**Background**

University groups and inspection firms want to take sensors, samplers and small manipulators across grass, gravel and packed soil. They now build their own carriers and lose weeks on drives and wiring. We want to offer a ready four-wheel all-terrain robot platform, driven by hand-held radio, that takes the user's equipment on top.

**Goals**

- Carry 16 kg on top. Users fix equipment with 1/4-20 screws, and move the fixing points without drilling.
- Reach at least 1.4 m/s, and turn on the spot with full payload.
- Run 2 hours on level ground per charge, from a 24 V supply, with about 200 W of continuous drive input. Charge without opening the body.
- Stop by itself when the radio signal is lost.
- Have a power switch within reach when the payload is on. It must survive a 100 N knock along the direction of travel.

**Constraints**

- At most 800 mm long and 650 mm wide, to pass doors and fit a car boot.
- At least 80 mm clear under the body. Equipment sits no higher than 220 mm above the ground, for stability.
- At most 22 kg without payload.
- Used in dry weather. It may be laid on its side for repair.
- A failed drive motor can be exchanged with hand tools.
- 200 a year, built to order, at a middle price.
- The maker is a small sheet-metal and machining shop. There is no budget for moulds or press dies, and assembly is by one person without alignment fixtures.

## Design

**What the ground asks of each wheel**

I budget 18.4 kg for the platform. My sum piece by piece comes to about 19.8 kg, so I use that for loads. With 16 kg aboard, each wheel presses on the ground with 35.8 × 9.81 / 4 = 88 N.

Turning on the spot is the hard case. Steered front wheels can't do it, and four swivelling wheels need four more actuators. Fixed wheels can, if the two sides run in opposite directions and the tyres scrub sideways. I take that and pay in torque. With a wheelbase of 457.2 mm, a track of 492 mm and sideways grip of 0.6, a wheel needs 88 × 0.6 × 457.2/492 × 0.127 = 6.2 N m. Straight running needs far less, so the drive wants a modest steady rating and a high short peak.

**Four motors or two**

One motor a side with chains to both axles would let each axle have two bearings of its own. It also needs sprockets and tensioners, and each motor must give twice the torque. I choose a gearmotor at each wheel: four identical drives, nothing to tension, and one can be changed alone.

The bought unit is a 24 V, 35 W motor with a 42 mm planetary gearbox of 49:1. It turns at 122 rpm and is rated at 1.6 N m. On a 254 mm tyre that is 122/60 × π × 0.254 = 1.62 m/s. At 10 A it gives 0.031 × 10 × 49 × 0.58 = 8.8 N m, enough for sideways grip up to about 0.85. The controller allows 10 A for 3 s, then drops to the rated 2.1 A. Four motors at 2.1 A and 24 V draw 202 W.

**Height and width of the body**

A 200 mm wheel would be lighter. But the drive housing reaches 23.8 mm below the axle and must stay above the body's lower bend, which takes 6.8 mm more. The underside would then be 69 mm above the ground, too low. The 3.00-4 tyre puts the axle at 127 mm and lets the floor sit at 93 mm.

Two sealed 12 V, 7 Ah batteries in series give 24 V. Upright they are 94 mm high; on their sides, 65 mm. With pad and strap that makes 70.9 mm, inside a body 76.2 mm high. Lid and rails bring the deck to 197 mm.

The opposed motors set the width. In a body 381 mm wide their terminals end 6.5 mm apart. I considered a frame of profiles with panels, but members inside the walls would push the body wider, and it still needs a box for the electronics. A tub folded from 3.04 mm 5052-H32 sheet, with TIG-welded corners, is frame and box in one.

The 2.28 mm lid rests on the tub's rim and four standoffs. Two 25.4 mm T-slot rails lie on it, 250 mm apart, and take 1/4-20 nuts anywhere along their length. If the payload is spread along the rails, the lid sees 157/2/533 × 64 = 9.4 N mm per millimetre of length, or 11 MPa.

Narrow equipment can't reach both rails. Two cross plates of 6.35 mm sheet, each with a long slot for 1/4-20 screws, slide along the rails for it. They are screwed to the equipment first, then to the rails. With the whole payload at mid-span, each plate sees 157/2 × 250/4 = 4,900 N mm, or 31 MPa.

**One bearing at the wall**

Each axle runs in a flanged 12.7 mm ball bearing at the wall, and the gearbox is its second support. A second bearing of its own would also need a flexible coupling to the gearbox, so a longer housing and a wider, heavier body. The wheel overhangs the bearing by 58 mm; the gearbox shaft's rated point lies 54 mm behind it. Less the wheel's own 17 N, the shaft carries 71 × 58/54, about 76 N, where 80 N is allowed. In a skid turn at 0.6 grip, 53 N at the tyre adds 53 × 127/54 = 125 N. That is over the rating for moments at a time, and it is the main price of this layout. With a wheel in the air two others carry everything, so the shaft sees (2 × 88 − 17) × 58/54 = 171 N, and a turn at the motors' peak adds 125 × 0.85/0.6 = 177 N. The full payload needs a gearbox whose shaft takes at least 200 N there steadily and 400 N for moments, which leaves some reserve for a heavier, wider platform.

Thrust stays out of the gearbox. Two collars pinch the bearing's inner ring, and the axle's end stands 0.5 mm off the motor shaft's clip.

Torque passes through a 1/4-20 set screw in the inner collar. It goes through a cross hole in the axle and bears on the shaft's flat. At the peak its edge sees up to 8.8/0.0026 = 3.4 kN. Even spread over half the screw's 5.1 mm tip, the torque presses the flat with about 800 MPa, and a C45 shaft yields below 500. The stronger gearbox must therefore have a keyed shaft, with an axle socket to match; that joint goes on the test list.

Alignment has to come from the pieces. The motor tube, milled from 6061-T6 rectangular tube, has an outer boss that stands in the wall and seats the bearing, and an inner spigot that enters the same bore in the motor plate as the gearbox's pilot.

**A wheel that comes apart**

The tyre sits on two rim halves of 1.9 mm S355, screwed back to back. At 2 bar the tyre parts them with 0.2 × π × (94.7² − 50.8²) = 4.0 kN. Four M8 bolts hold the wheel to a mild-steel flange welded to the axle. If they alone closed the rim too, undoing them with the tyre full would throw the halves apart. So five M5 screws close it, and stay tight when the wheel comes off. Two of them stand beside the valve, 20° to each side. None carries more than a quarter of the force, 1 kN, or 70 MPa. The tyre must still be let down before these five are undone. They take a hexagon key and the wheel nuts a spanner, so the two are hard to mix up.

**Making 200 a year**

Tub, lid, switch guard and battery brackets are laser-cut and folded, with inside radii of at least the sheet thickness. The cross plates are laser-cut and stay flat. Rails are sawn profile. Axles, standoffs and inner collars are turned from bar; motor tubes, motor plates, wheel flanges and the heat sink are milled from stock sections or laser-cut plate. The rim halves are spun: 1,600 a year justify a chuck, not press dies, and both halves share one shape. Gearmotors, bearings, tyres, batteries and connectors are bought.

**Current and cables**

Battery plus runs through a 30 A fuse and the 30 A toggle switch to a two-channel controller, one channel a side. It limits each motor to 10 A and the battery to 30 A. A gap pad takes its heat to an aluminium block on the floor. A 2.4 GHz receiver takes 5 V from the controller and returns throttle and steering; its aerial leaves the metal tub through a grommet. The charging socket in the right wall has its own 5 A fuse. Power leads are 12 AWG and motor leads 16 AWG, held to the floor by six adhesive clips. No cable crosses a moving joint.

**Putting it together, and one drive out again**

Each gearmotor is screwed to its plate and tube on the bench. The drive drops into the tub and is bolted from outside. The inner collar passes through the empty bearing seat, then the bearing goes in. On the bench each rim is closed round its tyre, then bolted to the flange on its axle. The finished wheel pushes its axle through bearing and inner collar onto the motor shaft, and the set screws are tightened. Electrics follow, then the lid with its rails, and last the cross plates.

To change a drive, I take off the lid, unplug the motor and free its leads, back the inner set screw out of the axle, pull the wheel with its axle, and undo the four wall bolts. With the bearing still in, the housing must move inward 4.6 mm to clear the wall, and there is 6.5 mm.

**Check against the brief**

The stronger gearbox with its keyed shaft, the brakes, the stop button, the larger batteries and the wider body I call for are not yet in the model that follows, and they hold up its release.

- Payload 16 kg: not yet met. Lid and rails carry it: 11 MPa when it is spread, against a yield of about 190, leaves ample room for a load at one end. The gearbox shaft goes over its rating in turns, when a wheel lifts, and steadily if the payload sits more than about 20 mm off centre. Even empty it sees about 34 + 69 = 103 N in a turn at 0.6 grip, so the drawn gearbox must be replaced before release at any payload; the life of the stronger one is to be tested.
- 1/4-20 fixing without drilling: met. The points move lengthways along the rails, and across in the slots of the cross plates, up to 203 mm apart. On the rails themselves they stay 250 mm apart; equipment with any other wide spacing needs a foot plate of its own.
- Speed: met, 1.62 m/s.
- Grass, gravel and packed soil: not shown. The rated torque pushes with 4 × 1.6/0.127 = 50 N, 14% of the loaded weight; the resistance there must be measured.
- Turning on the spot at full load: not yet met. Torque suffices up to about 0.85 grip, for seconds, but the set-screw joint doesn't; to be tested with the keyed shaft.
- Two hours: not yet met. Half the batteries' 168 Wh at an estimated 40 W gives 2.1 h, but the brakes draw about 5 W each to stay open, which leaves 84/50 = 1.7 h. The batteries need at least 250 Wh, for 125/50 = 2.5 h. Lead-acid blocks of that size are too thick for the tub, so lithium iron phosphate must replace them; whether they fit and give 30 A is to be checked, and the running time to be tested.
- 24 V and about 200 W: met, 202 W.
- Charging while closed: met. A 29 V, 2 A charger is bought for each platform and packed with it; it has to suit the batteries that are chosen.
- Driven by radio: the receiver is built in; the hand-held transmitter is bought with it as one set and packed with the platform.
- Stop on lost signal: provided in the controller; to be tested.
- Switch within reach: met, in the left wall, where the tyres leave a gap of 203 mm. Knock of 100 N: met, about 140 MPa in the guard, below the alloy's yield of about 190 MPa.
- Size: met as drawn, 711 × 574 mm. The body can grow 76 mm wider; whether that is enough must be checked with the chosen brakes and gearboxes.
- Clearance: met, 89.7 mm under the lowest screw heads.
- Deck height: met, 197 mm, or 203 mm on the cross plates. The tyres stand 57 mm higher, so equipment that reaches over them, wider than about 400 mm, needs risers and then sits above the 220 mm limit. Whether any is that wide, I must ask the buyer.
- Mass: met as drawn, 18.4 kg budgeted and 19.8 kg by my sum. That leaves 2.2 kg for the changes, which I have yet to add up.
- Dry use: met; the lid has no gasket, so rain is excluded.
- Laid on its side: met. It lies on the tyres, about 70 mm clear of the switch guard, and straps and end tabs hold the batteries, 20 N each.
- Motor exchange with hand tools: met, with a spare whose leads are already soldered on. Its wheel comes off; the other three drives stay.
- No moulds, dies or alignment fixtures: met; boss, spigot and pilot align each drive, and the rims need only a chuck. One person can assemble it, as the wall bolts turn into captive nuts.
- Price, and 200 a year: not costed. Purchases and working hours must be added up before release, and the buyer asked what a middle price is.

There is no parking brake and no separate emergency stop. The controller brakes by shorting the motors, and the power switch cuts all drives. Switched off on a slope, the platform can roll away, and the switch lies between the tyres. One motor a side, at opposite corners, must get a brake that grips without power, and the battery lead a stop button clear of the wheels that can break 30 A. A place for the button has to be found: behind the end walls the motors leave only 25 mm. The motors' terminals are only 6.5 mm apart, so the body must grow wider and still leave the 4.6 mm that a drive needs to come out.

design.py (build123d, millimetres) builds the pieces and their assembly, and ends with product, the parts list, where each made piece names the folder of its shop programs. Its other words: bodies: what moves as one, the first standing still; joins: how the copies of a body hold; joints: a tree, each at 0 in the pose drawn; holds_by: the pair that keeps a setting, or hand, or load; flexible: thin and springy; rolls: how it runs on the floor; cables: drawn only; order: each copy with the way it comes from, and how far; show: about six seconds of the product at work; along: threaded on before the wire is fixed; carries: the load of its use; yearly: how many are made in a year; spec: the ratings, loads, sizes and flows of such a product; drives: what moves each axis; tools: tool points with their payload. Part 1 of 2:

FILE: design.py
"""Four-wheel skid-steer all-terrain platform: a folded aluminium tub, four direct gearmotor drives, a lid with two payload rails."""

import math

from build123d import *


# x runs across toward the left side, y along toward the rear, z up from the ground.
WHEELBASE = 457.2
TRACK = 492
AXLE_Z = 127
WHEEL_TURNS = (0, 23, -25, 0)

# Tub and lid
TUB_W, TUB_L, TUB_H = 381, 558.8, 76.2
TUB_T, TUB_R = 3.04, 3.8  # sheet, inside bend radius
TUB_Z = 93  # ground clearance
CORNER_GAP = 0.2  # root gap of the welded corners
BEAD_RIPPLES = 20
LID_T, LID_R, LID_LIP, LID_CORNER_R = 2.28, 2.28, 25.4, 1
LID_L = TUB_L + 2 * (LID_R + LID_T)
LID_SCREW_X, LID_SCREW_Y = 159, 145
LID_HOLE, LID_SINK = 8.4, 11.3  # for the head of an ISO 7046 M6
STANDOFF_AF, STANDOFF_MOUTH, STANDOFF_THREAD, STANDOFF_DRILLED = 12.7, 7.5, 17, 20
FLOOR_Z = TUB_Z + TUB_T
LID_Z = TUB_Z + TUB_H
WALL_X = TUB_W / 2
STANDOFF_H = TUB_H - TUB_T

# Payload rails: 10-series T-slot profile for 1/4-20 nuts
RAIL, RAIL_L, RAIL_X = 25.4, 533.4, 125
RAIL_SLOT, RAIL_LIP, RAIL_POCKET, RAIL_CORE, RAIL_WEB, RAIL_BORE, RAIL_R = 6.5, 2.2, 14.4, 9, 2.2, 5.2, 1.2
RAIL_LINES, RAIL_LINE_W, RAIL_LINE_DEEP = (6, 9), 0.8, 0.2  # fine alignment grooves in each face
RAIL_SCREW_PITCH = 200
DECK_Z = LID_Z + LID_T + RAIL

# Slotted cross plates, for equipment that can't reach both rails; they slide along them
BAR_L, BAR_W, BAR_T, BAR_R, BAR_SLOT, BAR_Y = 275, 30, 6.35, 4, 210, 100

# Switch guard
GUARD_Y = 57
GUARD_W, GUARD_H, GUARD_DEEP = 30, 40, 27
GUARD_T, GUARD_R = LID_T, LID_R
GUARD_CHAMFER = 13
WINDOW_FROM, WINDOW_TO, WINDOW_BASE, WINDOW_TIP = 9.2, 17, 20, 9
GUARD_SCREW_PITCH, GUARD_SCREW_HOLE = 33, 3  # the tips pass the switch case
PANEL_HOLE = 12.2  # for an M12 bush

# Tyre 3.00-4 on a 4 inch two-piece rim
TYRE_D = 254
CROWN_R, CROWN_ANGLE, SHOULDER_R, SIDEWALL_R = 55, 25, 30, 42
TYRE_WALL, TUBE_WALL = 5, 1.2
TREAD_PITCHES, TREAD_DEEP, CROSS_L, CROSS_W = 36, 3, 14, 3.4
LUG_SLOT_W, LUG_SLOT_L, LUG_SLOT_DEEP = 2.4, 10, 1.2
SIDEWALL_RIBS, VENT_PIPS = (82, 88, 92, 95, 98), (108, 123)  # degrees round the shoulder, counted from the crown
PIP_D, PIP_H = 1.6, 1.5
RIM_T = 1.9  # 2 bar in the tyre part the halves with 4 kN
RIM_SEAT, RIM_FLANGE, RIM_CENTRE = 101.6, 128, 38
RIM_CORNER_R, RIM_WALL, RIM_FLARE_R, RIM_FLARE = 6, 17, 8, 75
WHEEL_PCD, WHEEL_HOLE = 70, 8.5
RIM_SCREWS = (0, 90, 180, 250, 290)  # degrees round the wheel bolts' circle: they close the rim, and the valve is at 270
VALVE_R, VALVE_HOLE, VALVE_LEAN = 43.5, 11, 20  # it leans toward the hub, so that a 20 mm pump chuck clears the rim
VALVE_NECK = 8  # the bent car valve of a 3.00-4 tube, where it passes the bead seat; it takes a smooth hole of 9 to 11
VALVE_D, VALVE_STEM, VALVE_CAP_D, VALVE_CAP_L, VALVE_CAP_FLUTES = 7.6, 17, 9.2, 11, 12
HUB_T, HUB_FLANGE_T, HUB_PILOT = 9.53, 4, 37.6
HUB_RECESS_D, HUB_RECESS = 34, 3.5
HUB_LOBE_R, HUB_WAIST_R = 8, 30
HUB_X = TRACK / 2 - RIM_T - HUB_FLANGE_T  # the flange's inner face

# Drive stack, from the wall inward. Each axle runs in one ball bearing, and the gearbox is its second support. With 16 kg aboard
# the gearbox shaft carries 76 N steadily, of the 80 N allowed 10 from its face; a skid turn or a lifted wheel adds 90 to 140 N for moments.
TUBE_W, TUBE_DEEP, TUBE_H, TUBE_T = 76.2, 63.5, 47.6, 6.35  # as sawn; both faces are milled down round a boss
TUBE_BOLTS, TUBE_BOLT_HOLE = (44.5, 30), 6.8  # the plate screws lie in line with them
CLINCH_HOLE, CLINCH_SHANK, CLINCH_D, CLINCH_H = 8.73, 1.4, 11.05, 4.3  # self-clinching nut 1/4-20
CLINCH_GRIP = 0.1
BOSS_D, WALL_BOSS_HOLE = 34, 34.3  # the outer boss stands in the wall and seats the whole bearing ring
SPIGOT_D, SPIGOT_H, TUBE_PASSAGE = 24.95, 3.5, 16  # the inner boss centres the motor plate
HEAD_HOLE = 7.5  # the heads of the gearbox screws stand in the tube's wall and key the plate
PLATE_W, PLATE_T, PLATE_R, PLATE_SCREW_HOLE = 63.5, 4.76, 4, 3.2
SPACER_D, SPACER_H = 9.53, 1.59  # wide and short against creep: 9 MPa under a screw's 600 N
BEARING_BORE, BEARING_D, BEARING_W, BEARING_FLANGE, BEARING_FLANGE_W = 12.7, 28.575, 7.94, 31.1, 1.57  # FR8-2RS
SHIM_D, SHIM_T = 19.05, 0.5  # keeps the collar off the outer ring
BEARING_SEAT = 28.55  # P7
COLLAR_D, COLLAR_W = 25.4, 11.1
NOSE_D, NOSE_BORE = 17, 12.8  # of the inner collar; it bears on the bearing's inner ring
TUBE_X = WALL_X - TUB_T  # the tube's outer face
PLATE_X = WALL_X - TUBE_DEEP + SPIGOT_H - SPACER_H  # the plate's outer face
GEARBOX_X = PLATE_X - PLATE_T
SHIM_X = WALL_X + BEARING_FLANGE_W
COLLAR_X = SHIM_X + SHIM_T

# 42 mm planetary gearmotor, three stages, with the standard face and shaft of that frame size
GEARBOX_D, GEARBOX_L, GEARBOX_PCD, GEARBOX_THREAD = 42, 45.9, 35, 6
PILOT_D, PILOT_H, PILOT_FLATS = 25, 2, 23
MOTOR_D, MOTOR_L, MOTOR_SLEEVE_D = 42.4, 66, 45
MOTOR_TAB_PITCH, MOTOR_TAB_L = 22, 9
SHAFT_D, SHAFT_L, SHAFT_FLAT_L, SHAFT_FLAT = 7.98, 20, 12, 7
SHAFT_CLIP_H = 1.6
SET_SCREW_AT = 17.5  # from the gearbox face
INNER_COLLAR_X = GEARBOX_X + SET_SCREW_AT - COLLAR_W / 2
INNER_COLLAR_L = SHIM_X - BEARING_W - INNER_COLLAR_X

# Axle, measured from its inner end
END_GAP = 0.5  # to the shaft's clip: the two collars lead all thrust into the wheel bearing
AXLE_X = GEARBOX_X + PILOT_H + SHAFT_CLIP_H + END_GAP
AXLE_D, AXLE_BAR, AXLE_L = 12.67, 14.287, 127
AXLE_JOURNAL = 79
AXLE_SHOULDER = HUB_X - AXLE_X
SOCKET_D, SOCKET_DEEP, SOCKET_DRILL, SOCKET_DRILLED, CROSS_HOLE = 8, 20, 7.8, 21, 6.5
CROSS_HOLE_AT = GEARBOX_X + SET_SCREW_AT - AXLE_X
LEAD_IN, SEAT_LEAD_IN = 0.5, 0.3

# Batteries, 12 V 7 Ah block with F2 tabs, on their sides
BATTERY_L, BATTERY_W, BATTERY_H = 151, 65, 94
BATTERY_Y = 90
BATTERY_TAB_X, BATTERY_TAB_PITCH, BATTERY_TAB_Z, BATTERY_POST = 62, 45, 5, 7
TAB_W, TAB_T, TAB_L, SPADE_L = 6.3, 0.8, 8, 20  # 6.3 mm quick-connect tab and its receptacle
CONTACT_PINCH = 0.04  # by which receptacles, sockets and fuse clips spring open
BRACKET_T, BRACKET_R, BRACKET_PLAY = 1.9, 1.9, 0.6
STRAP_W, SPINE_W, BRACKET_FOOT, BRACKET_TAB = 38, 25, 22, 18
BRACKET_SCREW_X = 62
PAD_L, PAD_W, PAD_T, PAD_SQUEEZED = 80, 32, 6, 4  # it still presses a battery that is 1 undersize
BRACKET_H = BATTERY_W + PAD_SQUEEZED + BRACKET_T
STRAP_X = BATTERY_H / 2 + BRACKET_PLAY + BRACKET_T  # outside of the legs
SPINE_Y = BATTERY_L / 2 + BRACKET_PLAY + BRACKET_T  # outside of the end tabs

# Motor controller on its heat sink, in the board's own coordinates
CONTROLLER_X = -112
MOTOR_LIMIT, SUPPLY_AMPS = 10, 30  # amperes at most for each motor (it stalls at 13) and from the battery
BOARD_L, BOARD_W, BOARD_T, BOARD_R, BOARD_HOLE = 75, 59, 1.6, 2, 3.2
BOARD_SCREWS = (66, 50)
SINK_L, SINK_W, SINK_H, SINK_BASE = 76, 63.5, 9.525, 6.525
RIDGE_Y, RIDGE_W = 10, 9  # under the transistors
SINK_SCREWS = ((-20, -20), (20, -20), (0, 22))
BOARD_SPACER_H, THERMAL_PAD_L, THERMAL_PAD_T = 4, 70, 1.2
MOTOR_SOCKETS = ((-23, 18.5), (23, 18.5), (-23, 25.2), (23, 25.2))  # front left, front right, rear left, rear right
BATTERY_SOCKET, RADIO_SOCKET = (0, -24), (29.5, -15)
XT30_PITCH, XT60_PITCH, XH_PITCH = 5, 7.2, 2.5
XT30_PINS, XT60_PINS, XH_PINS = (2, XT30_PITCH, 1.8), (2, XT60_PITCH, 4.5), (4, XH_PITCH, 0.95)  # count, pitch, hole in the board
XT30_SIZE, XT60_SIZE = (10.2, 5.2, 8), (15.5, 8.1, 12)  # length, width and height of a socket
XH_SIZE = (12.4, 5.75, 7)  # JST XH, four ways
PLUG_GRIP = 8  # how far a plug stands above its socket
BOARD_Z = FLOOR_Z + SINK_BASE + BOARD_SPACER_H

# Small electrics
FUSE_AT, FUSE_SCREW_PITCH, FUSE_BLOCK, FUSE_EAR_T = (122, -50), 42, (30, 26, 16), 3
FUSE_EAR_W, FUSE_PITCH, FUSE_TAB_X, FUSE_TAB_Z = 14, 13, 6, 8
FUSE_TABS = ((-1, 1), (1, 1), (1, -1))  # common feed, main output, charging output
BLADE_PITCH, BLADE_W, BLADE_T = 9.3, 5.2, 0.65  # ATO fuse
RECEIVER_AT, RECEIVER_SIZE = (-163, 70), (26, 40, 14)
AERIAL_Y, AERIAL_Z, GROMMET_HOLE = 60, 140, 6
CHARGE_Y, CHARGE_NECK, CHARGE_TAG_PITCH = -57, 14, 4  # in the right wall
CLIP_BORE, CLIP_MOUTH, CLIP_Z = 9, 2, 7
SIDE_CLIP, END_CLIP, CHARGE_CLIP = (-120, 120), (-55, 186), (-104, CHARGE_Y)  # one more stands between the batteries
SWITCH_CASE, SWITCH_BUSH, SWITCH_PIVOT, SWITCH_TILT, SWITCH_TAB_PITCH = (17.5, 29, 20), 12, 7.8, 13, 9.5
LEVER_L, LEVER_TIP_R = 17, 3  # from the pivot; the tip stays 2 inside the guard's ears

# Screws: major diameter and pitch; clearance holes
UNC_1_4, UNC_4_40 = (6.35, 1.27), (2.84, 0.635)
CLEAR_M4, CLEAR_M5, CLEAR_M6, CLEAR_1_4 = 4.5, 5.5, 6.6, 6.8

UP = (Align.CENTER, Align.CENTER, Align.MIN)
DOWN = (Align.CENTER, Align.CENTER, Align.MAX)


def grid(dx, dy):
    """The four corners of a centred pattern."""
    return [(i * dx / 2, j * dy / 2) for i in (1, -1) for j in (-1, 1)]


def polar(r, angle, centre=(0, 0)):
    return centre[0] + r * math.cos(math.radians(angle)), centre[1] + r * math.sin(math.radians(angle))


def four_on(circle):
    return [polar(circle / 2, 45 + 90 * k) for k in range(4)]


def on_controller(x, y):
    """A point of the board, in the tub's plan."""
    return CONTROLLER_X - y, x


CORNERS = [(side, end) for side in (1, -1) for end in (-1, 1)]  # front left, rear left, front right, rear right
STANDOFF_SPOTS = grid(2 * LID_SCREW_X, 2 * LID_SCREW_Y)
RAIL_SCREW_SPOTS = [(side * RAIL_X, k * RAIL_SCREW_PITCH) for side in (1, -1) for k in (-1, 0, 1)]
BAR_SCREW_SPOTS = grid(2 * RAIL_X, 2 * BAR_Y)
RIM_SCREW_SPOTS = [polar(WHEEL_PCD / 2, angle) for angle in RIM_SCREWS]
BRACKET_SCREW_SPOTS = [(side * BRACKET_SCREW_X, end * BATTERY_Y) for end in (-1, 1) for side in (1, -1)]
FUSE_SCREW_SPOTS = [(FUSE_AT[0] + side * FUSE_SCREW_PITCH / 2, FUSE_AT[1]) for side in (1, -1)]
SINK_SCREW_SPOTS = [on_controller(*spot) for spot in SINK_SCREWS]
GUARD_SCREW_SPOTS = [(GUARD_Y, AXLE_Z + k * GUARD_SCREW_PITCH / 2) for k in (1, -1)]

# Laser-cut holes of the tub: (x, y, d) in the floor, (y, height above the ground, d) in the side walls
FLOOR_HOLES = [(*spot, d) for spots, d in ((STANDOFF_SPOTS, CLEAR_M6), (BRACKET_SCREW_SPOTS, CLEAR_M5), (SINK_SCREW_SPOTS, CLEAR_M4), (FUSE_SCREW_SPOTS, CLEAR_M4)) for spot in spots]
DRIVE_HOLES = [(end * WHEELBASE / 2 + y, AXLE_Z + z, d) for end in (-1, 1) for y, z, d in [(0, 0, WALL_BOSS_HOLE), *[(*spot, TUBE_BOLT_HOLE) for spot in grid(*TUBE_BOLTS)]]]
WALL_HOLES = {1: [*DRIVE_HOLES, (GUARD_Y, AXLE_Z, PANEL_HOLE)], -1: [*DRIVE_HOLES, (CHARGE_Y, AXLE_Z, PANEL_HOLE), (AERIAL_Y, AERIAL_Z, GROMMET_HOLE)]}


# ---------------------------------------------------------------- body


def channel(width, height, t, r):
    """Section of a sheet folded to a U, standing on y = 0."""
    with BuildSketch(mode=Mode.PRIVATE) as section:
        with Locations((0, height)):
            RectangleRounded(width, 2 * height, r + t)
            RectangleRounded(width - 2 * t, 2 * (height - t), r, mode=Mode.SUBTRACT)
        Rectangle(2 * width, 2 * height, mode=Mode.INTERSECT)
    return section.sketch


def make_tub():
    bend = TUB_R + TUB_T
    with BuildPart() as tub:
        for plane, across, along in ((Plane.XZ, TUB_W, TUB_L), (Plane.YZ, TUB_L, TUB_W)):
            with BuildSketch(plane):
                add(channel(across, TUB_H, TUB_T, TUB_R))
            extrude(amount=along / 2 - bend, both=True)
            with BuildSketch(plane):  # above the relief each wall runs on to the corner
                with Locations(*[(side * (across - TUB_T) / 2, (TUB_H + bend) / 2) for side in (1, -1)]):
                    Rectangle(TUB_T, TUB_H - bend)
            extrude(amount=along / 2 - TUB_T - CORNER_GAP, both=True)
        with BuildSketch():
            for x, y, d in FLOOR_HOLES:
                with Locations((x, y)):
                    Circle(d / 2)
        extrude(amount=TUB_T, mode=Mode.SUBTRACT)
        for side, holes in WALL_HOLES.items():
            with BuildSketch(Plane.YZ.offset(side * WALL_X)):
                for y, z, d in holes:
                    with Locations((y, z - TUB_Z)):
                        Circle(d / 2)
            extrude(amount=-side * TUB_T, mode=Mode.SUBTRACT)
        with BuildSketch(Plane.YZ.offset(WALL_X)):  # tapped #4-40 for the guard
            with Locations(*[(y, z - TUB_Z) for y, z in GUARD_SCREW_SPOTS]):
                Circle(UNC_4_40[0] / 2)
        extrude(amount=-TUB_T, mode=Mode.SUBTRACT)
    return tub.part


def make_corner_bead():
    """The TIG bead that fills an open corner of the tub and its bend relief; the origin is under the root."""
    leg, bend = TUB_T + CORNER_GAP, TUB_R + TUB_T
    pitch = (TUB_H - bend) / BEAD_RIPPLES
    with BuildPart() as bead:
        with Locations((leg - bend, leg - bend, 0)):
            Box(bend, bend, bend, align=Align.MIN)
        fillet(bead.edges().filter_by(Axis.Z).sort_by(Axis((0, 0, 0), (1, 1, 0)))[-1], leg)
        for plane in (Plane.XZ, Plane.YZ):
            with BuildSketch(plane):
                with Locations((leg - bend, bend)):
                    Circle(bend)
            extrude(amount=bend, both=True, mode=Mode.INTERSECT)
        with BuildSketch(Plane.XZ):
            with BuildLine():
                for k in range(BEAD_RIPPLES):
                    ThreePointArc((leg, bend + k * pitch), (leg + 0.5, bend + (k + 0.5) * pitch), (leg, bend + (k + 1) * pitch))
                Polyline((leg, TUB_H), (0, TUB_H), (0, bend), (leg, bend))
            make_face()
        revolve(axis=Axis.Z, revolution_arc=90)
    return bead.part


def make_lid():
    """The origin is in the middle of the underside."""
    with BuildPart() as lid:
        with BuildSketch(Plane((0, 0, LID_T), x_dir=(0, 1, 0), z_dir=(-1, 0, 0))):
            add(channel(LID_L, LID_LIP, LID_T, LID_R))
        extrude(amount=TUB_W / 2, both=True)
        fillet(lid.edges().filter_by(Axis.Y).group_by(Axis.Z)[0], LID_CORNER_R)
        with Locations(*[(x, y, LID_T) for x, y in STANDOFF_SPOTS]):
            CounterSinkHole(LID_HOLE / 2, LID_SINK / 2, counter_sink_angle=90)
        with Locations(*[(x, y, LID_T) for x, y in RAIL_SCREW_SPOTS]):
            Hole(CLEAR_1_4 / 2)
    return lid.part


def rail_outline():
    """The profile's corners as (x, y, radius), anticlockwise."""
    half, web = RAIL / 2, RAIL_WEB / math.sqrt(2)
    eighth = [(RAIL_CORE / 2, RAIL_CORE / 2 - web, 1), (RAIL_POCKET / 2 + web, RAIL_POCKET / 2, 0.5), (half - RAIL_LIP, RAIL_POCKET / 2, 0.5), (half - RAIL_LIP, RAIL_SLOT / 2, 0.5), (half, RAIL_SLOT / 2, 0.5)]
    for y in RAIL_LINES:
        eighth += [(half, y - RAIL_LINE_W / 2, 0), (half - RAIL_LINE_DEEP, y, 0), (half, y + RAIL_LINE_W / 2, 0)]
    quarter = [*eighth, (half, half, RAIL_R), *[(y, x, r) for x, y, r in reversed(eighth)]]
    return [(c * x - s * y, s * x + c * y, r) for c, s in ((1, 0), (0, 1), (-1, 0), (0, -1)) for x, y, r in quarter]


def make_rail():
    corners = rail_outline()
    with BuildPart() as rail:
        with BuildSketch() as section:
            Polygon(*[(x, y) for x, y, _ in corners], align=None)
            for radius in {r for _, _, r in corners if r}:
                fillet([v for v in section.vertices() if any(r == radius and math.dist((v.X, v.Y), (x, y)) < 0.01 for x, y, r in corners)], radius)
            Circle(RAIL_BORE / 2, mode=Mode.SUBTRACT)
        extrude(amount=RAIL_L / 2, both=True)
    return rail.part


def make_cross_plate():
    """It lies across both rails; the slot takes the equipment's 1/4-20 screws."""
    with BuildPart() as plate:
        with BuildSketch():
            RectangleRounded(BAR_L, BAR_W, BAR_R)
            SlotOverall(BAR_SLOT, CLEAR_1_4, mode=Mode.SUBTRACT)
            with Locations((RAIL_X, 0), (-RAIL_X, 0)):
                Circle(CLEAR_1_4 / 2, mode=Mode.SUBTRACT)
        extrude(amount=BAR_T)
    return plate.part


def make_switch_guard():
    """The back lies on z = 0, and the ears rise along z."""
    half = GUARD_H / 2
    with BuildPart() as guard:
        with BuildSketch(Plane.XZ):
            add(channel(GUARD_W, GUARD_DEEP, GUARD_T, GUARD_R))
        extrude(amount=half, both=True)
        chamfer(guard.edges().filter_by(Axis.X).group_by(Axis.Z)[-1], GUARD_CHAMFER)
        with BuildSketch(Plane.YZ) as window:
            Polygon((-WINDOW_BASE / 2, WINDOW_FROM), (WINDOW_BASE / 2, WINDOW_FROM), (WINDOW_TIP / 2, WINDOW_TO), (-WINDOW_TIP / 2, WINDOW_TO), align=None)
            fillet(window.vertices(), 1)
        extrude(amount=GUARD_W, both=True, mode=Mode.SUBTRACT)
        Hole(PANEL_HOLE / 2)
        with GridLocations(0, GUARD_SCREW_PITCH, 1, 2):
            Hole(GUARD_SCREW_HOLE / 2)
    return guard.part


# ---------------------------------------------------------------- wheel: the axis is z, the middle plane z = 0, the valve at -y

FLARE_CENTRE = (RIM_SEAT / 2 - RIM_T + RIM_FLARE_R, RIM_WALL)


def rim_line(depth):
    """The rim's section as (r, z), so deep under its visible face: web, corner, bead seat, flare, flange."""
    corner, flare = (RIM_SEAT / 2 - RIM_T - RIM_CORNER_R, RIM_T + RIM_CORNER_R), RIM_FLARE_R - depth
    flange = (RIM_FLANGE / 2 - polar(RIM_FLARE_R - RIM_T, 180 - RIM_FLARE, FLARE_CENTRE)[0]) / math.sin(math.radians(RIM_FLARE))
    flared = [polar(flare, 180 - RIM_FLARE * k / 2, FLARE_CENTRE) for k in range(3)]
    return [(RIM_CENTRE / 2, RIM_T - depth), *[polar(RIM_CORNER_R + depth, a, corner) for a in (-90, -45, 0)], *flared, polar(flange, 90 - RIM_FLARE, flared[-1])]


def make_rim_half():
    face, back = rim_line(0), rim_line(RIM_T)
    with BuildPart() as rim:
        with BuildSketch(Plane.XZ):
            with BuildLine():
                for p in (face, back):
                    Line(p[:2])
                    ThreePointArc(p[1:4])
                    Line(p[3:5])
                    ThreePointArc(p[4:7])
                    Line(p[6:])
                Line(face[0], back[0])
                Line(face[-1], back[-1])
            make_face()
        revolve(axis=Axis.Z)
        with BuildSketch():
            with Locations(*four_on(WHEEL_PCD)):
                Circle(WHEEL_HOLE / 2)
            with Locations(*RIM_SCREW_SPOTS):
                Circle(CLEAR_M5 / 2)
            with Locations((0, -VALVE_R)):
                Circle(VALVE_HOLE / 2)
        extrude(amount=RIM_WALL, mode=Mode.SUBTRACT)
        with BuildSketch(Plane.XZ.offset(VALVE_R)):  # each half has half of the hole for the valve's neck
            Circle(VALVE_HOLE / 2)
        extrude(amount=RIM_SEAT / 2 - VALVE_R, mode=Mode.SUBTRACT)
    return rim.part


CROWN_CENTRE = (TYRE_D / 2 - CROWN_R, 0)
SHOULDER_CENTRE = polar(CROWN_R - SHOULDER_R, CROWN_ANGLE, CROWN_CENTRE)
SIDEWALL_CENTRE = polar(SHOULDER_R - SIDEWALL_R, 90, SHOULDER_CENTRE)


def casing(angle, depth=0):
    """The (r, z) of the tyre where its normal leans so far from the crown, so deep under the surface."""
    radius, centre = (CROWN_R, CROWN_CENTRE) if angle <= CROWN_ANGLE else (SHOULDER_R, SHOULDER_CENTRE) if angle <= 90 else (SIDEWALL_R, SIDEWALL_CENTRE)
    return polar(radius - depth, angle, centre)


def casing_arcs(depth, last):
    """Crown, shoulder and sidewall, as three points each."""
    return [[casing(a, depth) for a in (start, (start + end) / 2, end)] for start, end in ((0, CROWN_ANGLE), (CROWN_ANGLE, 90), (90, last))]


def tread_plane(across, turn):
    """The plane that touches the tread so far across from the crown and so far round; its x runs round the tyre."""
    crown = CROWN_R * math.radians(CROWN_ANGLE)
    lean = math.degrees(abs(across) / CROWN_R) if abs(across) <= crown else CROWN_ANGLE + math.degrees((abs(across) - crown) / SHOULDER_R)
    (r, z), (nr, nz), side = casing(lean), polar(1, lean), math.copysign(1, across)
    return Plane((*polar(r, turn), side * z), x_dir=(*polar(side, turn + 90), 0), z_dir=(*polar(nr, turn), side * nz))


def make_tyre():
    seat, step = rim_line(RIM_T), 360 / TREAD_PITCHES
    row = math.pi * TYRE_D / TREAD_PITCHES / 2  # the grooves stand on a square grid, turned 45 degrees
    outside, inside = casing_arcs(0, 132), casing_arcs(TYRE_WALL, 140)
    toe = (RIM_SEAT / 2, RIM_WALL - TYRE_WALL)
    with BuildPart(mode=Mode.PRIVATE) as cross:
        for turn in (45, -45):
            Box(CROSS_L, CROSS_W, 2 * TREAD_DEEP, rotation=(0, 0, turn))
    with BuildPart(mode=Mode.PRIVATE) as gap:  # between two shoulder lugs
        with BuildSketch():
            Polygon((0, -8), (4, -11.5), (6.2, -9.2), (3.2, -6.2), (5, -3), (5, 14), (-5, 14), (-5, -3), (-3.2, -6.2), (-6.2, -9.2), (-4, -11.5), align=None)
        extrude(amount=TREAD_DEEP + 0.6, both=True)
    with BuildPart(mode=Mode.PRIVATE) as pitch:  # one pitch of the tread
        with BuildSketch(Plane.XZ):
            with BuildLine():
                for arc in outside + inside:
                    ThreePointArc(arc)
                Polyline(outside[-1][-1], seat[7], seat[6])
                ThreePointArc(seat[4:7])
                Polyline(seat[4], toe, inside[-1][-1])
                Line(outside[0][0], inside[0][0])
            make_face()
            with Locations(*[casing(a, 0.2) for a in SIDEWALL_RIBS]):
                Circle(0.6)
            mirror(about=Plane.XZ)
        revolve(axis=Axis.Z, revolution_arc=step)
        with Locations(*[tread_plane(n * row, turn) for n in range(-2, 3) for turn in ((step / 2,) if n % 2 else (0, step))]):
            add(cross.part, mode=Mode.SUBTRACT)
        with Locations(*[tread_plane(n * 3.5 * row, step / 2) for n in (1, -1)]):
            add(gap.part, mode=Mode.SUBTRACT)
        with Locations(*[tread_plane(n * 4.2 * row, turn) for n in (1, -1) for turn in (0, step)]):  # a slot in each lug
            Box(LUG_SLOT_W, LUG_SLOT_L, 2 * LUG_SLOT_DEEP, mode=Mode.SUBTRACT)
    skins = []
    for r, z in map(casing, VENT_PIPS):  # from pitch to pitch the mould's vents lie on one ring or the other
        with BuildPart(mode=Mode.PRIVATE) as vented:
            add(pitch.part)
            with Locations(*[(*polar(r, step / 2), side * z) for side in (1, -1)]):
                Cylinder(PIP_D / 2, 2 * PIP_H)
        skins.append(vented.faces().filter_by(lambda f: not (f.is_planar and f.area > 400)))  # all but the two cut ends
    return Solid(Shell([Rot(0, 0, k * step) * face for k in range(TREAD_PITCHES) for face in skins[k % 2]])).clean().fix()


def make_inner_tube():
    with BuildPart() as tube:
        with BuildSketch(Plane.XZ):
            for depth, mode in ((0.1, Mode.ADD), (0.1 + TUBE_WALL, Mode.SUBTRACT)):
                arcs, base = casing_arcs(TYRE_WALL + depth, 140), RIM_SEAT / 2 + depth
                with BuildLine(mode=Mode.PRIVATE) as line:
                    for arc in arcs:
                        ThreePointArc(arc)
                    Polyline(arcs[-1][-1], (base, RIM_WALL - TYRE_WALL - depth), (base, 0), arcs[0][0])
                make_face(line.edges(), mode=mode)
            mirror(about=Plane.XZ)
        revolve(axis=Axis.Z)
        with Locations(Location((0, -VALVE_R, 0), (90, 0, 0))):  # bent valve
            Cylinder(VALVE_NECK / 2, RIM_SEAT / 2 - VALVE_R + TUBE_WALL, align=UP)
        stem = Plane(Location((0, -VALVE_R, 0), (-VALVE_LEAN, 0, 0)))
        with Locations(stem.offset(-3)):
            Cylinder(VALVE_D / 2, VALVE_STEM + 3, align=UP)
        with BuildSketch(stem.offset(VALVE_STEM)):  # its fluted cap
            Circle(VALVE_CAP_D / 2)
            with PolarLocations(VALVE_CAP_D / 2, VALVE_CAP_FLUTES):
                Circle(0.4, mode=Mode.SUBTRACT)
        extrude(amount=VALVE_CAP_L)
    return tube.part


def hub_outline():
    """Four lobes round the wheel bolts, joined by hollow arcs."""
    bolt = WHEEL_PCD / 2 / math.sqrt(2)
    waist = bolt + math.sqrt((HUB_LOBE_R + HUB_WAIST_R) ** 2 - bolt**2)
    touch = math.degrees(math.atan2(-bolt, waist - bolt))
    with BuildSketch(mode=Mode.PRIVATE) as outline:
        with BuildLine():
            for turn, centre in zip(range(0, 360, 90), four_on(WHEEL_PCD)):
                lobe = [polar(HUB_LOBE_R, turn + a, centre) for a in (touch, 45, 90 - touch)]
                ThreePointArc(lobe)
                ThreePointArc(lobe[-1], polar(waist - HUB_WAIST_R, turn + 90), (-lobe[0][1], lobe[0][0]))
        make_face()
    return outline.sketch


def make_wheel_flange():
    with BuildPart() as hub:
        extrude(hub_outline(), amount=HUB_FLANGE_T)
        Cylinder(HUB_PILOT / 2, HUB_T, align=UP)  # centres both rim halves
        chamfer(hub.edges().group_by(Axis.Z)[-1], LEAD_IN)
        with Locations((0, 0, HUB_T)):
            Hole(HUB_RECESS_D / 2, HUB_RECESS)
        with Locations((0, 0, HUB_T - HUB_RECESS)):
            CounterSinkHole(BEARING_BORE / 2, BEARING_BORE / 2 + LEAD_IN, HUB_T, 90)
        with Locations(*four_on(WHEEL_PCD)):
            Hole(WHEEL_HOLE / 2)
    return hub.part


# ---------------------------------------------------------------- drive: the axis is z, pointing outward; y is up


def make_axle():
    with BuildPart() as axle:
        Cylinder(AXLE_D / 2, AXLE_L, align=UP)
        with Locations((0, 0, AXLE_JOURNAL)):  # left as bar: its end is the flange's shoulder
            Cylinder(AXLE_BAR / 2, AXLE_SHOULDER - AXLE_JOURNAL, align=UP)
        with Locations(Location((0, 0, 0), (180, 0, 0))):  # socket for the 8 mm motor shaft
            Hole(SOCKET_D / 2, SOCKET_DEEP)
            Hole(SOCKET_DRILL / 2, SOCKET_DRILLED)
        ends = axle.edges().group_by(Axis.Z)
        chamfer(ends[0] + ends[-1], LEAD_IN)
        with Locations(Location((0, 0, CROSS_HOLE_AT), (-90, 0, 0))):  # the set screw passes here
            Cylinder(CROSS_HOLE / 2, AXLE_D, align=UP, mode=Mode.SUBTRACT)
    return axle.part


def make_motor_tube():
    """The end of the outer boss lies on z = 0. It is open at top and bottom, for the inner collar and its key."""
    inner_end = Plane.XY.offset(-TUBE_DEEP)
    with BuildPart() as tube:
        with BuildSketch(Plane.XZ):
            with Locations((0, -TUBE_DEEP / 2)):
                Rectangle(TUBE_W, TUBE_DEEP)
                Rectangle(TUBE_W - 2 * TUBE_T, TUBE_DEEP - 2 * TUBE_T, mode=Mode.SUBTRACT)
        extrude(amount=TUBE_H / 2, both=True)
        for plane, boss, step in ((Plane.XY, BOSS_D, -TUB_T), (inner_end, SPIGOT_D, SPIGOT_H)):
            with BuildSketch(plane):
                Rectangle(TUBE_W, TUBE_H)
                Circle(boss / 2, mode=Mode.SUBTRACT)
            extrude(amount=step, mode=Mode.SUBTRACT)
        ends = tube.edges().group_by(Axis.Z)
        chamfer(ends[0] + ends[-1], SEAT_LEAD_IN)
        CounterSinkHole(BEARING_SEAT / 2, BEARING_SEAT / 2 + SEAT_LEAD_IN, TUBE_T, 90)  # seat of an FR8 bearing
        with Locations(*grid(*TUBE_BOLTS)):
            Hole(CLINCH_HOLE / 2, TUBE_T)
        with BuildSketch(inner_end):
            Circle(TUBE_PASSAGE / 2)
            for spots, d in ((four_on(GEARBOX_PCD), HEAD_HOLE), (grid(*TUBE_BOLTS), PLATE_SCREW_HOLE)):
                with Locations(*spots):
                    Circle(d / 2)
        extrude(amount=TUBE_T, mode=Mode.SUBTRACT)
    return tube.part


def make_motor_plate():
    """The gearbox face lies on z = 0: pilot 25, four M4 on a 35 circle. The tube's spigot enters the same bore from above."""
    with BuildPart() as plate:
        with BuildSketch():
            RectangleRounded(PLATE_W, TUBE_H, PLATE_R)
            with Locations(*four_on(GEARBOX_PCD)):
                Circle(CLEAR_M4 / 2, mode=Mode.SUBTRACT)
            with Locations(*grid(*TUBE_BOLTS)):  # tapped #4-40
                Circle(UNC_4_40[0] / 2, mode=Mode.SUBTRACT)
        extrude(amount=PLATE_T)
        with Locations(Location((0, 0, 0), (180, 0, 0))):
            CounterSinkHole(PILOT_D / 2, PILOT_D / 2 + SEAT_LEAD_IN, PLATE_T, 90)
    return plate.part


def make_inner_collar():
    """Its set screw stands in the axle's cross hole, and its nose holds the axle against outward pull."""
    with BuildPart() as collar:
        Cylinder(COLLAR_D / 2, COLLAR_W, align=UP)
        Cylinder(NOSE_D / 2, INNER_COLLAR_L, align=UP)
        Hole(NOSE_BORE / 2)
        ends = collar.edges().group_by(Axis.Z)
        chamfer(ends[0] + ends[-1], SEAT_LEAD_IN)
        with Locations(Location((0, 0, COLLAR_W / 2), (-90, 0, 0))):  # tapped 1/4-20
            Cylinder(UNC_1_4[0] / 2, COLLAR_D, align=UP, mode=Mode.SUBTRACT)
    return collar.part


def make_gearbox():
    with BuildPart() as gearbox:
        Cylinder(PILOT_D / 2 - 0.03, PILOT_H, align=UP)
        Box(PILOT_FLATS, PILOT_D, PILOT_H, align=UP, mode=Mode.INTERSECT)
        Cylinder(GEARBOX_D / 2, GEARBOX_L, align=DOWN)
        chamfer(gearbox.edges().filter_by(GeomType.CIRCLE).group_by(SortBy.RADIUS)[-1].sort_by(Axis.Z)[-1], 0.8)
        with BuildSketch(Plane.XZ):  # seams between the ring gear and its end plates
            with Locations((GEARBOX_D / 2, -6), (GEARBOX_D / 2, 5 - GEARBOX_L)):
                Rectangle(0.6, 0.4)
        revolve(axis=Axis.Z, mode=Mode.SUBTRACT)
        with Locations(*four_on(GEARBOX_PCD)):
            Cylinder(2, GEARBOX_THREAD, align=DOWN, mode=Mode.SUBTRACT)
        with Locations((0, 0, PILOT_H)):
            Hole(4, 12)
    return gearbox.part


def make_motor():
    back = -GEARBOX_L - MOTOR_L
    with BuildPart() as motor:
        with Locations((0, 0, back)):
            Cylinder(MOTOR_D / 2, MOTOR_L, align=UP)
        fillet(motor.edges().group_by(Axis.Z)[-1], 3)
        with Locations((0, 0, -GEARBOX_L - 6)):  # flux sleeve
            Cylinder(MOTOR_SLEEVE_D / 2, 34, align=DOWN)
        for turn in range(0, 360, 90):  # cooling slots
            with BuildSketch(Plane((*polar(MOTOR_D / 2, turn), back + 18), x_dir=(*polar(1, turn + 90), 0), z_dir=(*polar(1, turn), 0))):
                SlotOverall(14, 6)
            extrude(amount=-2.5, mode=Mode.SUBTRACT)
        with Locations((0, 0, back)):
            Cylinder(8.7, 4.5, align=DOWN)  # rear bearing
            Cylinder(2.5, 8, align=DOWN)
            with GridLocations(0, MOTOR_TAB_PITCH, 1, 2):
                Box(0.5, 4, MOTOR_TAB_L, align=DOWN)
    return motor.part


def make_motor_shaft():
    with BuildPart() as shaft:
        with Locations((0, 0, PILOT_H + SHAFT_L)):
            Cylinder(SHAFT_D / 2, SHAFT_L + 11, align=DOWN)
            chamfer(shaft.edges().group_by(Axis.Z)[-1], LEAD_IN)
            with Locations((0, SHAFT_FLAT - SHAFT_D / 2, 0)):
                Box(SHAFT_D, 2, SHAFT_FLAT_L, align=(Align.CENTER, Align.MIN, Align.MAX), mode=Mode.SUBTRACT)
        with Locations((0, 0, PILOT_H + 0.1)):  # thrust washer and clip
            Cylinder(7, SHAFT_CLIP_H - 0.1, align=UP)
    return shaft.part


def ring(outside, inside, height, edge=0.0):
    with BuildPart() as part:
        with BuildSketch():
            Circle(outside / 2)
            Circle(inside / 2, mode=Mode.SUBTRACT)
        extrude(amount=height)
        if edge:
            chamfer(part.edges().filter_by(GeomType.CIRCLE), edge)
    return part.part


def make_bearing_outer():
    """With its seals; the flange stands on z = 0."""
    with BuildPart() as outer:
        Cylinder(BEARING_D / 2, BEARING_W - BEARING_FLANGE_W, align=DOWN)
        chamfer(outer.edges().group_by(Axis.Z)[0], 0.4)
        Cylinder(BEARING_FLANGE / 2, BEARING_FLANGE_W, align=UP)
        with Locations((0, 0, BEARING_FLANGE_W)):
            CounterBoreHole(8.8, 12.2, 0.4)
    return outer.part


def make_bearing_inner():
    return ring(17.5, BEARING_BORE, BEARING_W, 0.3)


def make_bearing_shim():
    return ring(SHIM_D, BEARING_BORE + 0.05, SHIM_T)


def make_outer_collar():
    with BuildPart() as collar:
        add(ring(COLLAR_D, BEARING_BORE + 0.03, COLLAR_W, LEAD_IN))
        with Locations(Location((0, 0, COLLAR_W / 2), (-90, 0, 0))):
            Cylinder(UNC_1_4[0] / 2, COLLAR_D, align=UP, mode=Mode.SUBTRACT)
    return collar.part


def make_plate_spacer():
    return ring(SPACER_D, 3, SPACER_H)


# ---------------------------------------------------------------- fittings of the tub


def make_standoff():
    with BuildPart() as standoff:
        with BuildSketch():
            RegularPolygon(STANDOFF_AF / 2, 6, major_radius=False)
        extrude(amount=STANDOFF_H)
        with Locations((0, 0, STANDOFF_H), Location((0, 0, 0), (180, 0, 0))):  # tapped M6
            CounterSinkHole(3, STANDOFF_MOUTH / 2, STANDOFF_THREAD, 90)
            Hole(2.5, STANDOFF_DRILLED)
    return standoff.part


def make_battery_bracket():
    """A strap over the battery with a foot on each side, and a spine with a tab at each end; it stands on z = 0."""
    t, r = BRACKET_T, BRACKET_R
    with BuildPart() as bracket:
        with BuildSketch(Plane.XZ):
            with BuildLine() as middle:
                leg, toe = STRAP_X - t / 2, STRAP_X + BRACKET_FOOT
                FilletPolyline((-toe, t / 2), (-leg, t / 2), (-leg, BRACKET_H - t / 2), (leg, BRACKET_H - t / 2), (leg, t / 2), (toe, t / 2), radius=r + t / 2)
            trace(middle.line, t)
        extrude(amount=STRAP_W / 2, both=True)
        with BuildSketch(Plane((0, 0, BRACKET_H), x_dir=(0, 1, 0), z_dir=(-1, 0, 0))):
            add(channel(2 * SPINE_Y, BRACKET_TAB, t, r))
        extrude(amount=SPINE_W / 2, both=True)
        with GridLocations(2 * BRACKET_SCREW_X, 0, 2, 1):
            Hole(CLEAR_M5 / 2)
    return bracket.part


def slab(length, width, height, radius):
    with BuildPart() as part:
        with BuildSketch():
            RectangleRounded(length, width, radius)
        extrude(amount=height)
    return part.part


def make_battery_pad():
    return slab(PAD_L, PAD_W, PAD_T, 3)


def make_heat_sink():
    with BuildPart() as sink:
        Box(SINK_L, SINK_W, SINK_BASE, align=UP)
        with Locations((0, RIDGE_Y)):
            Box(SINK_L, RIDGE_W, SINK_H, align=UP)
        with Locations(*grid(*BOARD_SCREWS)):  # tapped M3
            Hole(1.5)
        with Locations(*SINK_SCREWS):  # tapped M4
            Hole(2)
    return sink.part


def make_thermal_pad():
    return slab(THERMAL_PAD_L, RIDGE_W, THERMAL_PAD_T, 1)


def make_controller_board():
    with BuildPart() as board:
        add(slab(BOARD_L, BOARD_W, BOARD_T, BOARD_R))
        with Locations(*grid(*BOARD_SCREWS)):
            Hole(BOARD_HOLE / 2)
        for spots, (count, pitch, d) in ((MOTOR_SOCKETS, XT30_PINS), ([BATTERY_SOCKET], XT60_PINS), ([RADIO_SOCKET], XH_PINS)):
            with Locations(*spots):
                with GridLocations(pitch, 0, count, 1):
                    Hole(d / 2)
    return board.part


def make_board_spacer():
    return ring(6, 3.2, BOARD_SPACER_H)


# ---------------------------------------------------------------- bought electrics


def make_battery():
    """As it stands when sold; the tabs lie flat and point to its middle, and plus is the one at +y."""
    with BuildPart() as battery:
        add(slab(BATTERY_L, BATTERY_W, BATTERY_H, 3))
        with Locations((0, 0, BATTERY_H)):  # vent cover
            Box(BATTERY_L - 50, 20, 0.6, align=DOWN, mode=Mode.SUBTRACT)
        with Locations(*[(BATTERY_TAB_X, side * BATTERY_TAB_PITCH / 2, BATTERY_H) for side in (1, -1)]):
            Box(BATTERY_POST, BATTERY_POST, BATTERY_TAB_Z + TAB_T / 2, align=(Align.MIN, Align.CENTER, Align.MIN))
            with Locations((-(TAB_L + 1) / 2, 0, BATTERY_TAB_Z)):
                Box(TAB_L + 1, TAB_W, TAB_T)
    return battery.part


def make_spade():
    """An insulated receptacle: the tab enters at z = 0, the wire at the top."""
    with BuildPart() as spade:
        add(slab(TAB_W + 2.7, 4, TAB_L + 2, 1))
        with Locations((0, 0, SPADE_L)):
            Cylinder(2.8, SPADE_L - TAB_L - 2, align=DOWN)
            Hole(1.8, 6)
        Box(TAB_W, TAB_T - CONTACT_PINCH, TAB_L + 0.5, align=UP, mode=Mode.SUBTRACT)
    return spade.part


def keyed(length, width):
    """Outline of a plug that fits one way round: two corners are cut off."""
    with BuildSketch(mode=Mode.PRIVATE) as outline:
        Rectangle(length, width)
        chamfer(outline.vertices().group_by(Axis.X)[0], width / 4)
    return outline.sketch


def socket(length, width, height, count, pitch, hole):
    with BuildPart() as part:
        extrude(keyed(length, width), amount=height)
        extrude(Plane.XY.offset(2) * keyed(length - 1.6, width - 1.6 - CONTACT_PINCH), amount=height, mode=Mode.SUBTRACT)
        with GridLocations(pitch, 0, count, 1):
            Cylinder(hole / 2 - 0.15, BOARD_T + 1.5, align=DOWN)
    return part.part


def plug(length, width, height, ways, pitch, wire_d):
    """In the coordinates of its socket."""
    with BuildPart() as part:
        extrude(Plane.XY.offset(2) * keyed(length - 1.6, width - 1.6), amount=height - 2)
        extrude(Plane.XY.offset(height) * keyed(length, width), amount=PLUG_GRIP)
        with Locations((0, 0, height + PLUG_GRIP)):
            with GridLocations(pitch, 0, ways, 1):
                Hole(wire_d / 2, 4)
    return part.part


def make_motor_socket():
    return socket(*XT30_SIZE, *XT30_PINS)


def make_motor_plug():
    return plug(*XT30_SIZE, 2, XT30_PITCH, 2.6)


def make_battery_socket():
    return socket(*XT60_SIZE, *XT60_PINS)


def make_battery_plug():
    return plug(*XT60_SIZE, 2, XT60_PITCH, 4.5)


def make_radio_socket():
    return socket(*XH_SIZE, *XH_PINS)


def make_radio_plug():
    return plug(*XH_SIZE, 1, 0, 3.2)


def make_fuse_holder():
    """Takes two ATO blade fuses on one feed. The feed is at -x, and each output lies beside its fuse at +x."""
    length, width, height = FUSE_BLOCK
    with BuildPart() as holder:
        with BuildSketch():
            SlotCenterToCenter(FUSE_SCREW_PITCH, FUSE_EAR_W)
        extrude(amount=FUSE_EAR_T)
        Box(length, width, height, align=UP)
        with GridLocations(FUSE_SCREW_PITCH, 0, 2, 1):
            Hole(CLEAR_M4 / 2)
        with Locations(*[(i * FUSE_TAB_X, j * (width + TAB_L + 1) / 2, FUSE_TAB_Z) for i, j in FUSE_TABS]):
            Box(TAB_W, TAB_L + 1, TAB_T)
        with Locations(*[(x, y, height) for x, y in grid(BLADE_PITCH, FUSE_PITCH)]):
            Box(BLADE_W, BLADE_T - CONTACT_PINCH, 7, align=DOWN, mode=Mode.SUBTRACT)
    return holder.part


def make_fuse():
    with BuildPart() as fuse:
        add(slab(19.1, 5.1, 12, 1))
        with GridLocations(BLADE_PITCH, 0, 2, 1):
            Box(BLADE_W, BLADE_T, 6.5, align=DOWN)
    return fuse.part


def make_switch_case():
    """It seats behind the wall at z = 0; the lever swings along y."""
    with BuildPart() as case:
        Box(*SWITCH_CASE, align=DOWN)
        chamfer(case.edges().group_by(Axis.Z)[0], 1)
        Cylinder(6, SWITCH_BUSH, align=UP)
        chamfer(case.edges().group_by(Axis.Z)[-1], 0.8)
        with Locations((0, 0, SWITCH_BUSH)):
            Hole(4.35, 9)
        with Locations(*[(0, y, -SWITCH_CASE[2]) for y in (0, -SWITCH_TAB_PITCH)]):
            Box(TAB_W, TAB_T, TAB_L + 1, align=DOWN)
    return case.part


def make_switch_lever():
    with BuildPart() as lever:
        Sphere(4.3)
        Cone(2, LEVER_TIP_R, LEVER_L, align=UP)
        with Locations((0, 0, LEVER_L)):
            Sphere(LEVER_TIP_R)
    return lever.part


def make_charge_socket():
    """Takes a 5.5 x 2.5 barrel plug; the flange stands on z = 0."""
    with BuildPart() as part:
        Cylinder(6, CHARGE_NECK, align=DOWN)
        Cylinder(6.9, 2, align=UP)
        chamfer(part.edges().group_by(Axis.Z)[-1], LEAD_IN)
        with Locations((0, 0, 2)):
            Hole(3.15, 10)
        Cylinder(1.22, 9, align=DOWN)
        with Locations(*[(0, y, -CHARGE_NECK) for y in (0, -CHARGE_TAG_PITCH)]):  # solder tags of pin and sleeve
            Box(2.2, 0.4, 4.5, align=DOWN)
    return part.part


def make_receiver():
    with BuildPart() as receiver:
        add(slab(*RECEIVER_SIZE, 2))
        chamfer(receiver.edges().group_by(Axis.Z)[-1], 1)
        with Locations((0, 12, RECEIVER_SIZE[2])):  # the servo plugs of its lead
            Box(8, 7.6, 8, align=UP)
    return receiver.part


def make_grommet():
    with BuildPart() as grommet:
        Cylinder(GROMMET_HOLE / 2, TUB_T)
        with Locations((0, 0, (TUB_T + 1.5) / 2), (0, 0, -(TUB_T + 1.5) / 2)):
            Cylinder(GROMMET_HOLE / 2 + 1.2, 1.5)
        Hole(1.5)
    return grommet.part


def make_cable_clip():
    """The wires run along y, and are pressed in from above."""
    with BuildPart() as clip:
        add(slab(19, 19, 2, 2))
        with BuildSketch(Plane.XZ):
            with Locations((0, CLIP_Z)):
                Circle(CLIP_BORE / 2 + 1.2)
                Circle(CLIP_BORE / 2, mode=Mode.SUBTRACT)
                Rectangle(CLIP_MOUTH, CLIP_BORE, align=(Align.CENTER, Align.MIN), mode=Mode.SUBTRACT)
        extrude(amount=2.5, both=True)
    return clip.part


# ---------------------------------------------------------------- screws bear on z = 0 and point down; nuts stand on z = 0


def hexagon(af, height):
    """A hexagon with its corners chamfered."""
    with BuildPart() as part:
        with BuildSketch():
            RegularPolygon(af / 2, 6, major_radius=False)
        extrude(amount=height)
        with BuildSketch(Plane.XZ):
            Polygon((0, 0), (af / 2, 0), (0.6 * af, 0.06 * af), (0.6 * af, height - 0.06 * af), (af / 2, height), (0, height), align=None)
        revolve(axis=Axis.Z, mode=Mode.INTERSECT)
    return part.part


def screw(d, length, head, across, height, key=0.0):
    """head: hex, cap, button, pan, flat, or none. With a key it has a hexagon socket; pan and flat heads have a cross recess."""
    top = 0 if head in ("flat", "none") else height
    with BuildPart() as part:
        Cylinder(d / 2, length, align=DOWN)
        chamfer(part.edges().group_by(Axis.Z)[0], 0.1 * d)
        if head == "hex":
            add(hexagon(across, height))
        elif head == "cap":
            Cylinder(across / 2, height, align=UP)
            chamfer(part.edges().group_by(Axis.Z)[-1], 0.08 * d)
        elif head == "flat":
            Cone(d / 2, across / 2, height, align=DOWN)
        elif head in ("button", "pan"):
            rim = height * (0.15 if head == "button" else 0.45)
            with BuildSketch(Plane.XZ):
                with BuildLine():
                    Polyline((0.25 * across, height), (0, height), (0, 0), (across / 2, 0), (across / 2, rim))
                    RadiusArc((across / 2, rim), (0.25 * across, height), -0.6 * across)
                make_face()
            revolve(axis=Axis.Z)
        if key:
            with BuildSketch(Plane.XY.offset(top)):
                RegularPolygon(key / 2, 6, major_radius=False)
            extrude(amount=-0.35 * d, mode=Mode.SUBTRACT)
        elif head != "hex":
            for plane in (Plane.XZ, Plane.YZ):
                with BuildSketch(plane):
                    Polygon((-0.27 * across, top), (-0.1 * d, top - 0.5 * d), (0.1 * d, top - 0.5 * d), (0.27 * across, top), align=None)
                extrude(amount=0.09 * d, both=True, mode=Mode.SUBTRACT)
    return part.part

def nut(d, af, height, insert=0.0):
    with BuildPart() as part:
        add(hexagon(af, height))
        if insert:
            with Locations((0, 0, height)):
                Cone(0.47 * af, 0.4 * af, insert, align=UP)
        Hole(d / 2)
    return part.part


def make_t_nut():
    """A slide-in nut for the 10-series slot; the face on z = 0 bears on the lips."""
    with BuildPart() as part:
        add(slab(11, 22, 3.2, 1.5))
        Box(RAIL_SLOT - 0.3, 22, 1.5, align=DOWN)
        Hole(UNC_1_4[0] / 2)
    return part.part


def make_tube_bolt():
    return screw(UNC_1_4[0], 12.7, "hex", 11.1, 4)


def make_tube_nut():
    """Self-clinching: its shank is pressed into the tube's wall."""
    with BuildPart() as part:
        Cylinder(CLINCH_D / 2, CLINCH_H, align=UP)
        chamfer(part.edges().group_by(Axis.Z)[-1], LEAD_IN)
        Cylinder((CLINCH_HOLE + CLINCH_GRIP) / 2, CLINCH_SHANK, align=DOWN)
        Hole(UNC_1_4[0] / 2)
    return part.part


def make_plate_screw():
    return screw(UNC_4_40[0], 9.5, "cap", 4.65, 2.84, 2.38)


def make_motor_screw():
    return screw(4, 10, "cap", 7, 4, 3)


def make_drive_set_screw():
    return screw(UNC_1_4[0], 9.5, "none", 0, 0, 3.175)


def make_collar_set_screw():
    return screw(UNC_1_4[0], 6.35, "none", 0, 0, 3.175)


def make_wheel_bolt():
    return screw(8, 20, "hex", 13, 5.3)


def make_wheel_nut():
    return nut(8, 13, 6.8, 2.4)


def make_rim_screw():
    return screw(5, 12, "button", 9.5, 2.75, 3)


def make_rim_nut():
    return nut(5, 8, 4.7, 1.5)


def make_lid_screw():
    return screw(6, 16, "flat", LID_SINK, (LID_SINK - 6) / 2)


def make_standoff_screw():
    return screw(6, 16, "button", 10.5, 3.3, 4)


def make_rail_screw():
    return screw(UNC_1_4[0], 9.5, "button", 11.1, 3.35, 3.97)


def make_cross_plate_screw():
    return screw(UNC_1_4[0], 12.7, "button", 11.1, 3.35, 3.97)


def make_guard_screw():
    return screw(UNC_4_40[0], 6.35, "pan", 5.6, 2)


def make_bracket_screw():
    return screw(5, 12, "button", 9.5, 2.75, 3)


def make_bracket_nut():
    return nut(5, 8, 4.7, 1.5)


def make_sink_screw():
    return screw(4, 8, "button", 7.6, 2.2, 2.5)


def make_board_screw():
    return screw(3, 10, "pan", 5.6, 2.4)


def make_holder_screw():
    return screw(4, 12, "button", 7.6, 2.2, 2.5)


def make_holder_nut():
    return nut(4, 7, 3.2, 1.8)


def make_panel_nut():
    return nut(12, 14, 2.5)


# ---------------------------------------------------------------- places

FLIP = Rot(180, 0, 0)


def at(origin, z_dir, x_dir):
    return Plane(origin, x_dir=x_dir, z_dir=z_dir).location


def on_wall(side, y, z, x=WALL_X):
    """z points out of that side wall, y up."""
    return at((side * x, y, z), (side, 0, 0), (0, side, 0))


def under_floor(spots):
    return [Pos(x, y, TUB_Z) * FLIP for x, y in spots]


def each(frames, z, spots=((0, 0),), turn=Location()):
    return [frame * Pos(x, y, z) * turn for frame in frames for x, y in spots]


MOUNTS = [on_wall(side, end * WHEELBASE / 2, AXLE_Z, 0) for side, end in CORNERS]
WHEELS = [mount * Rot(0, 0, turn) for mount, turn in zip(MOUNTS, WHEEL_TURNS)]
RADIAL = Rot(-90, 0, 0)
GUARD = on_wall(1, GUARD_Y, AXLE_Z)
SWITCH = GUARD * Pos(0, 0, -TUB_T)
CHARGE = on_wall(-1, CHARGE_Y, AXLE_Z)
BATTERIES = [at((-BATTERY_H / 2, end * BATTERY_Y, FLOOR_Z + BATTERY_W / 2), (1, 0, 0), (0, -end, 0)) for end in (-1, 1)]
SINK = Location((CONTROLLER_X, 0, FLOOR_Z), (0, 0, 90))
BOARD = SINK * Pos(0, 0, BOARD_Z - FLOOR_Z)
FUSE = Pos(*FUSE_AT, FLOOR_Z)
SPADES = [  # front battery plus and minus, rear battery plus and minus, fuse feed, main and charging outputs, switch out and in
    *[battery * at((BATTERY_TAB_X - 1, pole * BATTERY_TAB_PITCH / 2, BATTERY_H + BATTERY_TAB_Z), (-1, 0, 0), (0, 1, 0)) for battery in BATTERIES for pole in (1, -1)],
    *[FUSE * at((i * FUSE_TAB_X, j * (FUSE_BLOCK[1] / 2 + 1), FUSE_TAB_Z), (0, j, 0), (1, 0, 0)) for i, j in FUSE_TABS],
    *[SWITCH * Pos(0, y, -SWITCH_CASE[2] - 1) * FLIP for y in (0, -SWITCH_TAB_PITCH)],
]
CLIPS = [Location((x, end * y, FLOOR_Z), (0, 0, turn)) for end in (-1, 1) for (x, y), turn in ((SIDE_CLIP, 0), (END_CLIP, 90))]
CLIPS += [Location((x, y, FLOOR_Z), (0, 0, 90)) for x, y in ((0, 0), CHARGE_CLIP)]
BEADS = [Location((i * (WALL_X - TUB_T - CORNER_GAP), j * (TUB_L / 2 - TUB_T - CORNER_GAP), TUB_Z), (0, 0, 90 * k)) for k, (i, j) in enumerate(((1, 1), (-1, 1), (-1, -1), (1, -1)))]


def copies(piece, places):
    return [place * piece for place in places]


if __name__ == "__main__":
    panel_nut, fuse = make_panel_nut(), make_fuse()
    assembly = Compound(children=[
        Location((0, 0, TUB_Z)) * make_tub(),  # Tub-1
        *copies(make_corner_bead(), BEADS),  # Corner bead
        Location((0, 0, LID_Z)) * make_lid(),  # Lid-1
        *copies(make_rail(), [Location((side * RAIL_X, 0, LID_Z + LID_T + RAIL / 2), (90, 0, 0)) for side in (1, -1)]),  # Rail
        *copies(make_t_nut(), [Pos(x, y, LID_Z + LID_T + RAIL_LIP) for x, y in RAIL_SCREW_SPOTS] + [Pos(x, y, DECK_Z - RAIL_LIP) * FLIP for x, y in BAR_SCREW_SPOTS]),  # T-nut
        *copies(make_rail_screw(), [Pos(x, y, LID_Z) * FLIP for x, y in RAIL_SCREW_SPOTS]),  # Rail screw
        *copies(make_cross_plate(), [Pos(0, end * BAR_Y, DECK_Z) for end in (-1, 1)]),  # Cross plate
        *copies(make_cross_plate_screw(), [Pos(x, y, DECK_Z + BAR_T) for x, y in BAR_SCREW_SPOTS]),  # Cross plate screw
        *copies(make_standoff(), [Pos(x, y, FLOOR_Z) for x, y in STANDOFF_SPOTS]),  # Standoff
        *copies(make_standoff_screw(), under_floor(STANDOFF_SPOTS)),  # Standoff screw
        *copies(make_lid_screw(), [Pos(x, y, LID_Z + LID_T) for x, y in STANDOFF_SPOTS]),  # Lid screw
        *copies(make_motor_tube(), each(MOUNTS, WALL_X)),  # Motor tube
        *copies(make_tube_bolt(), each(MOUNTS, WALL_X, grid(*TUBE_BOLTS))),  # Tube bolt
        *copies(make_tube_nut(), each(MOUNTS, WALL_X - TUBE_T, grid(*TUBE_BOLTS), FLIP)),  # Tube nut
        *copies(make_plate_spacer(), each(MOUNTS, PLATE_X, grid(*TUBE_BOLTS))),  # Plate spacer
        *copies(make_motor_plate(), each(MOUNTS, GEARBOX_X)),  # Motor plate
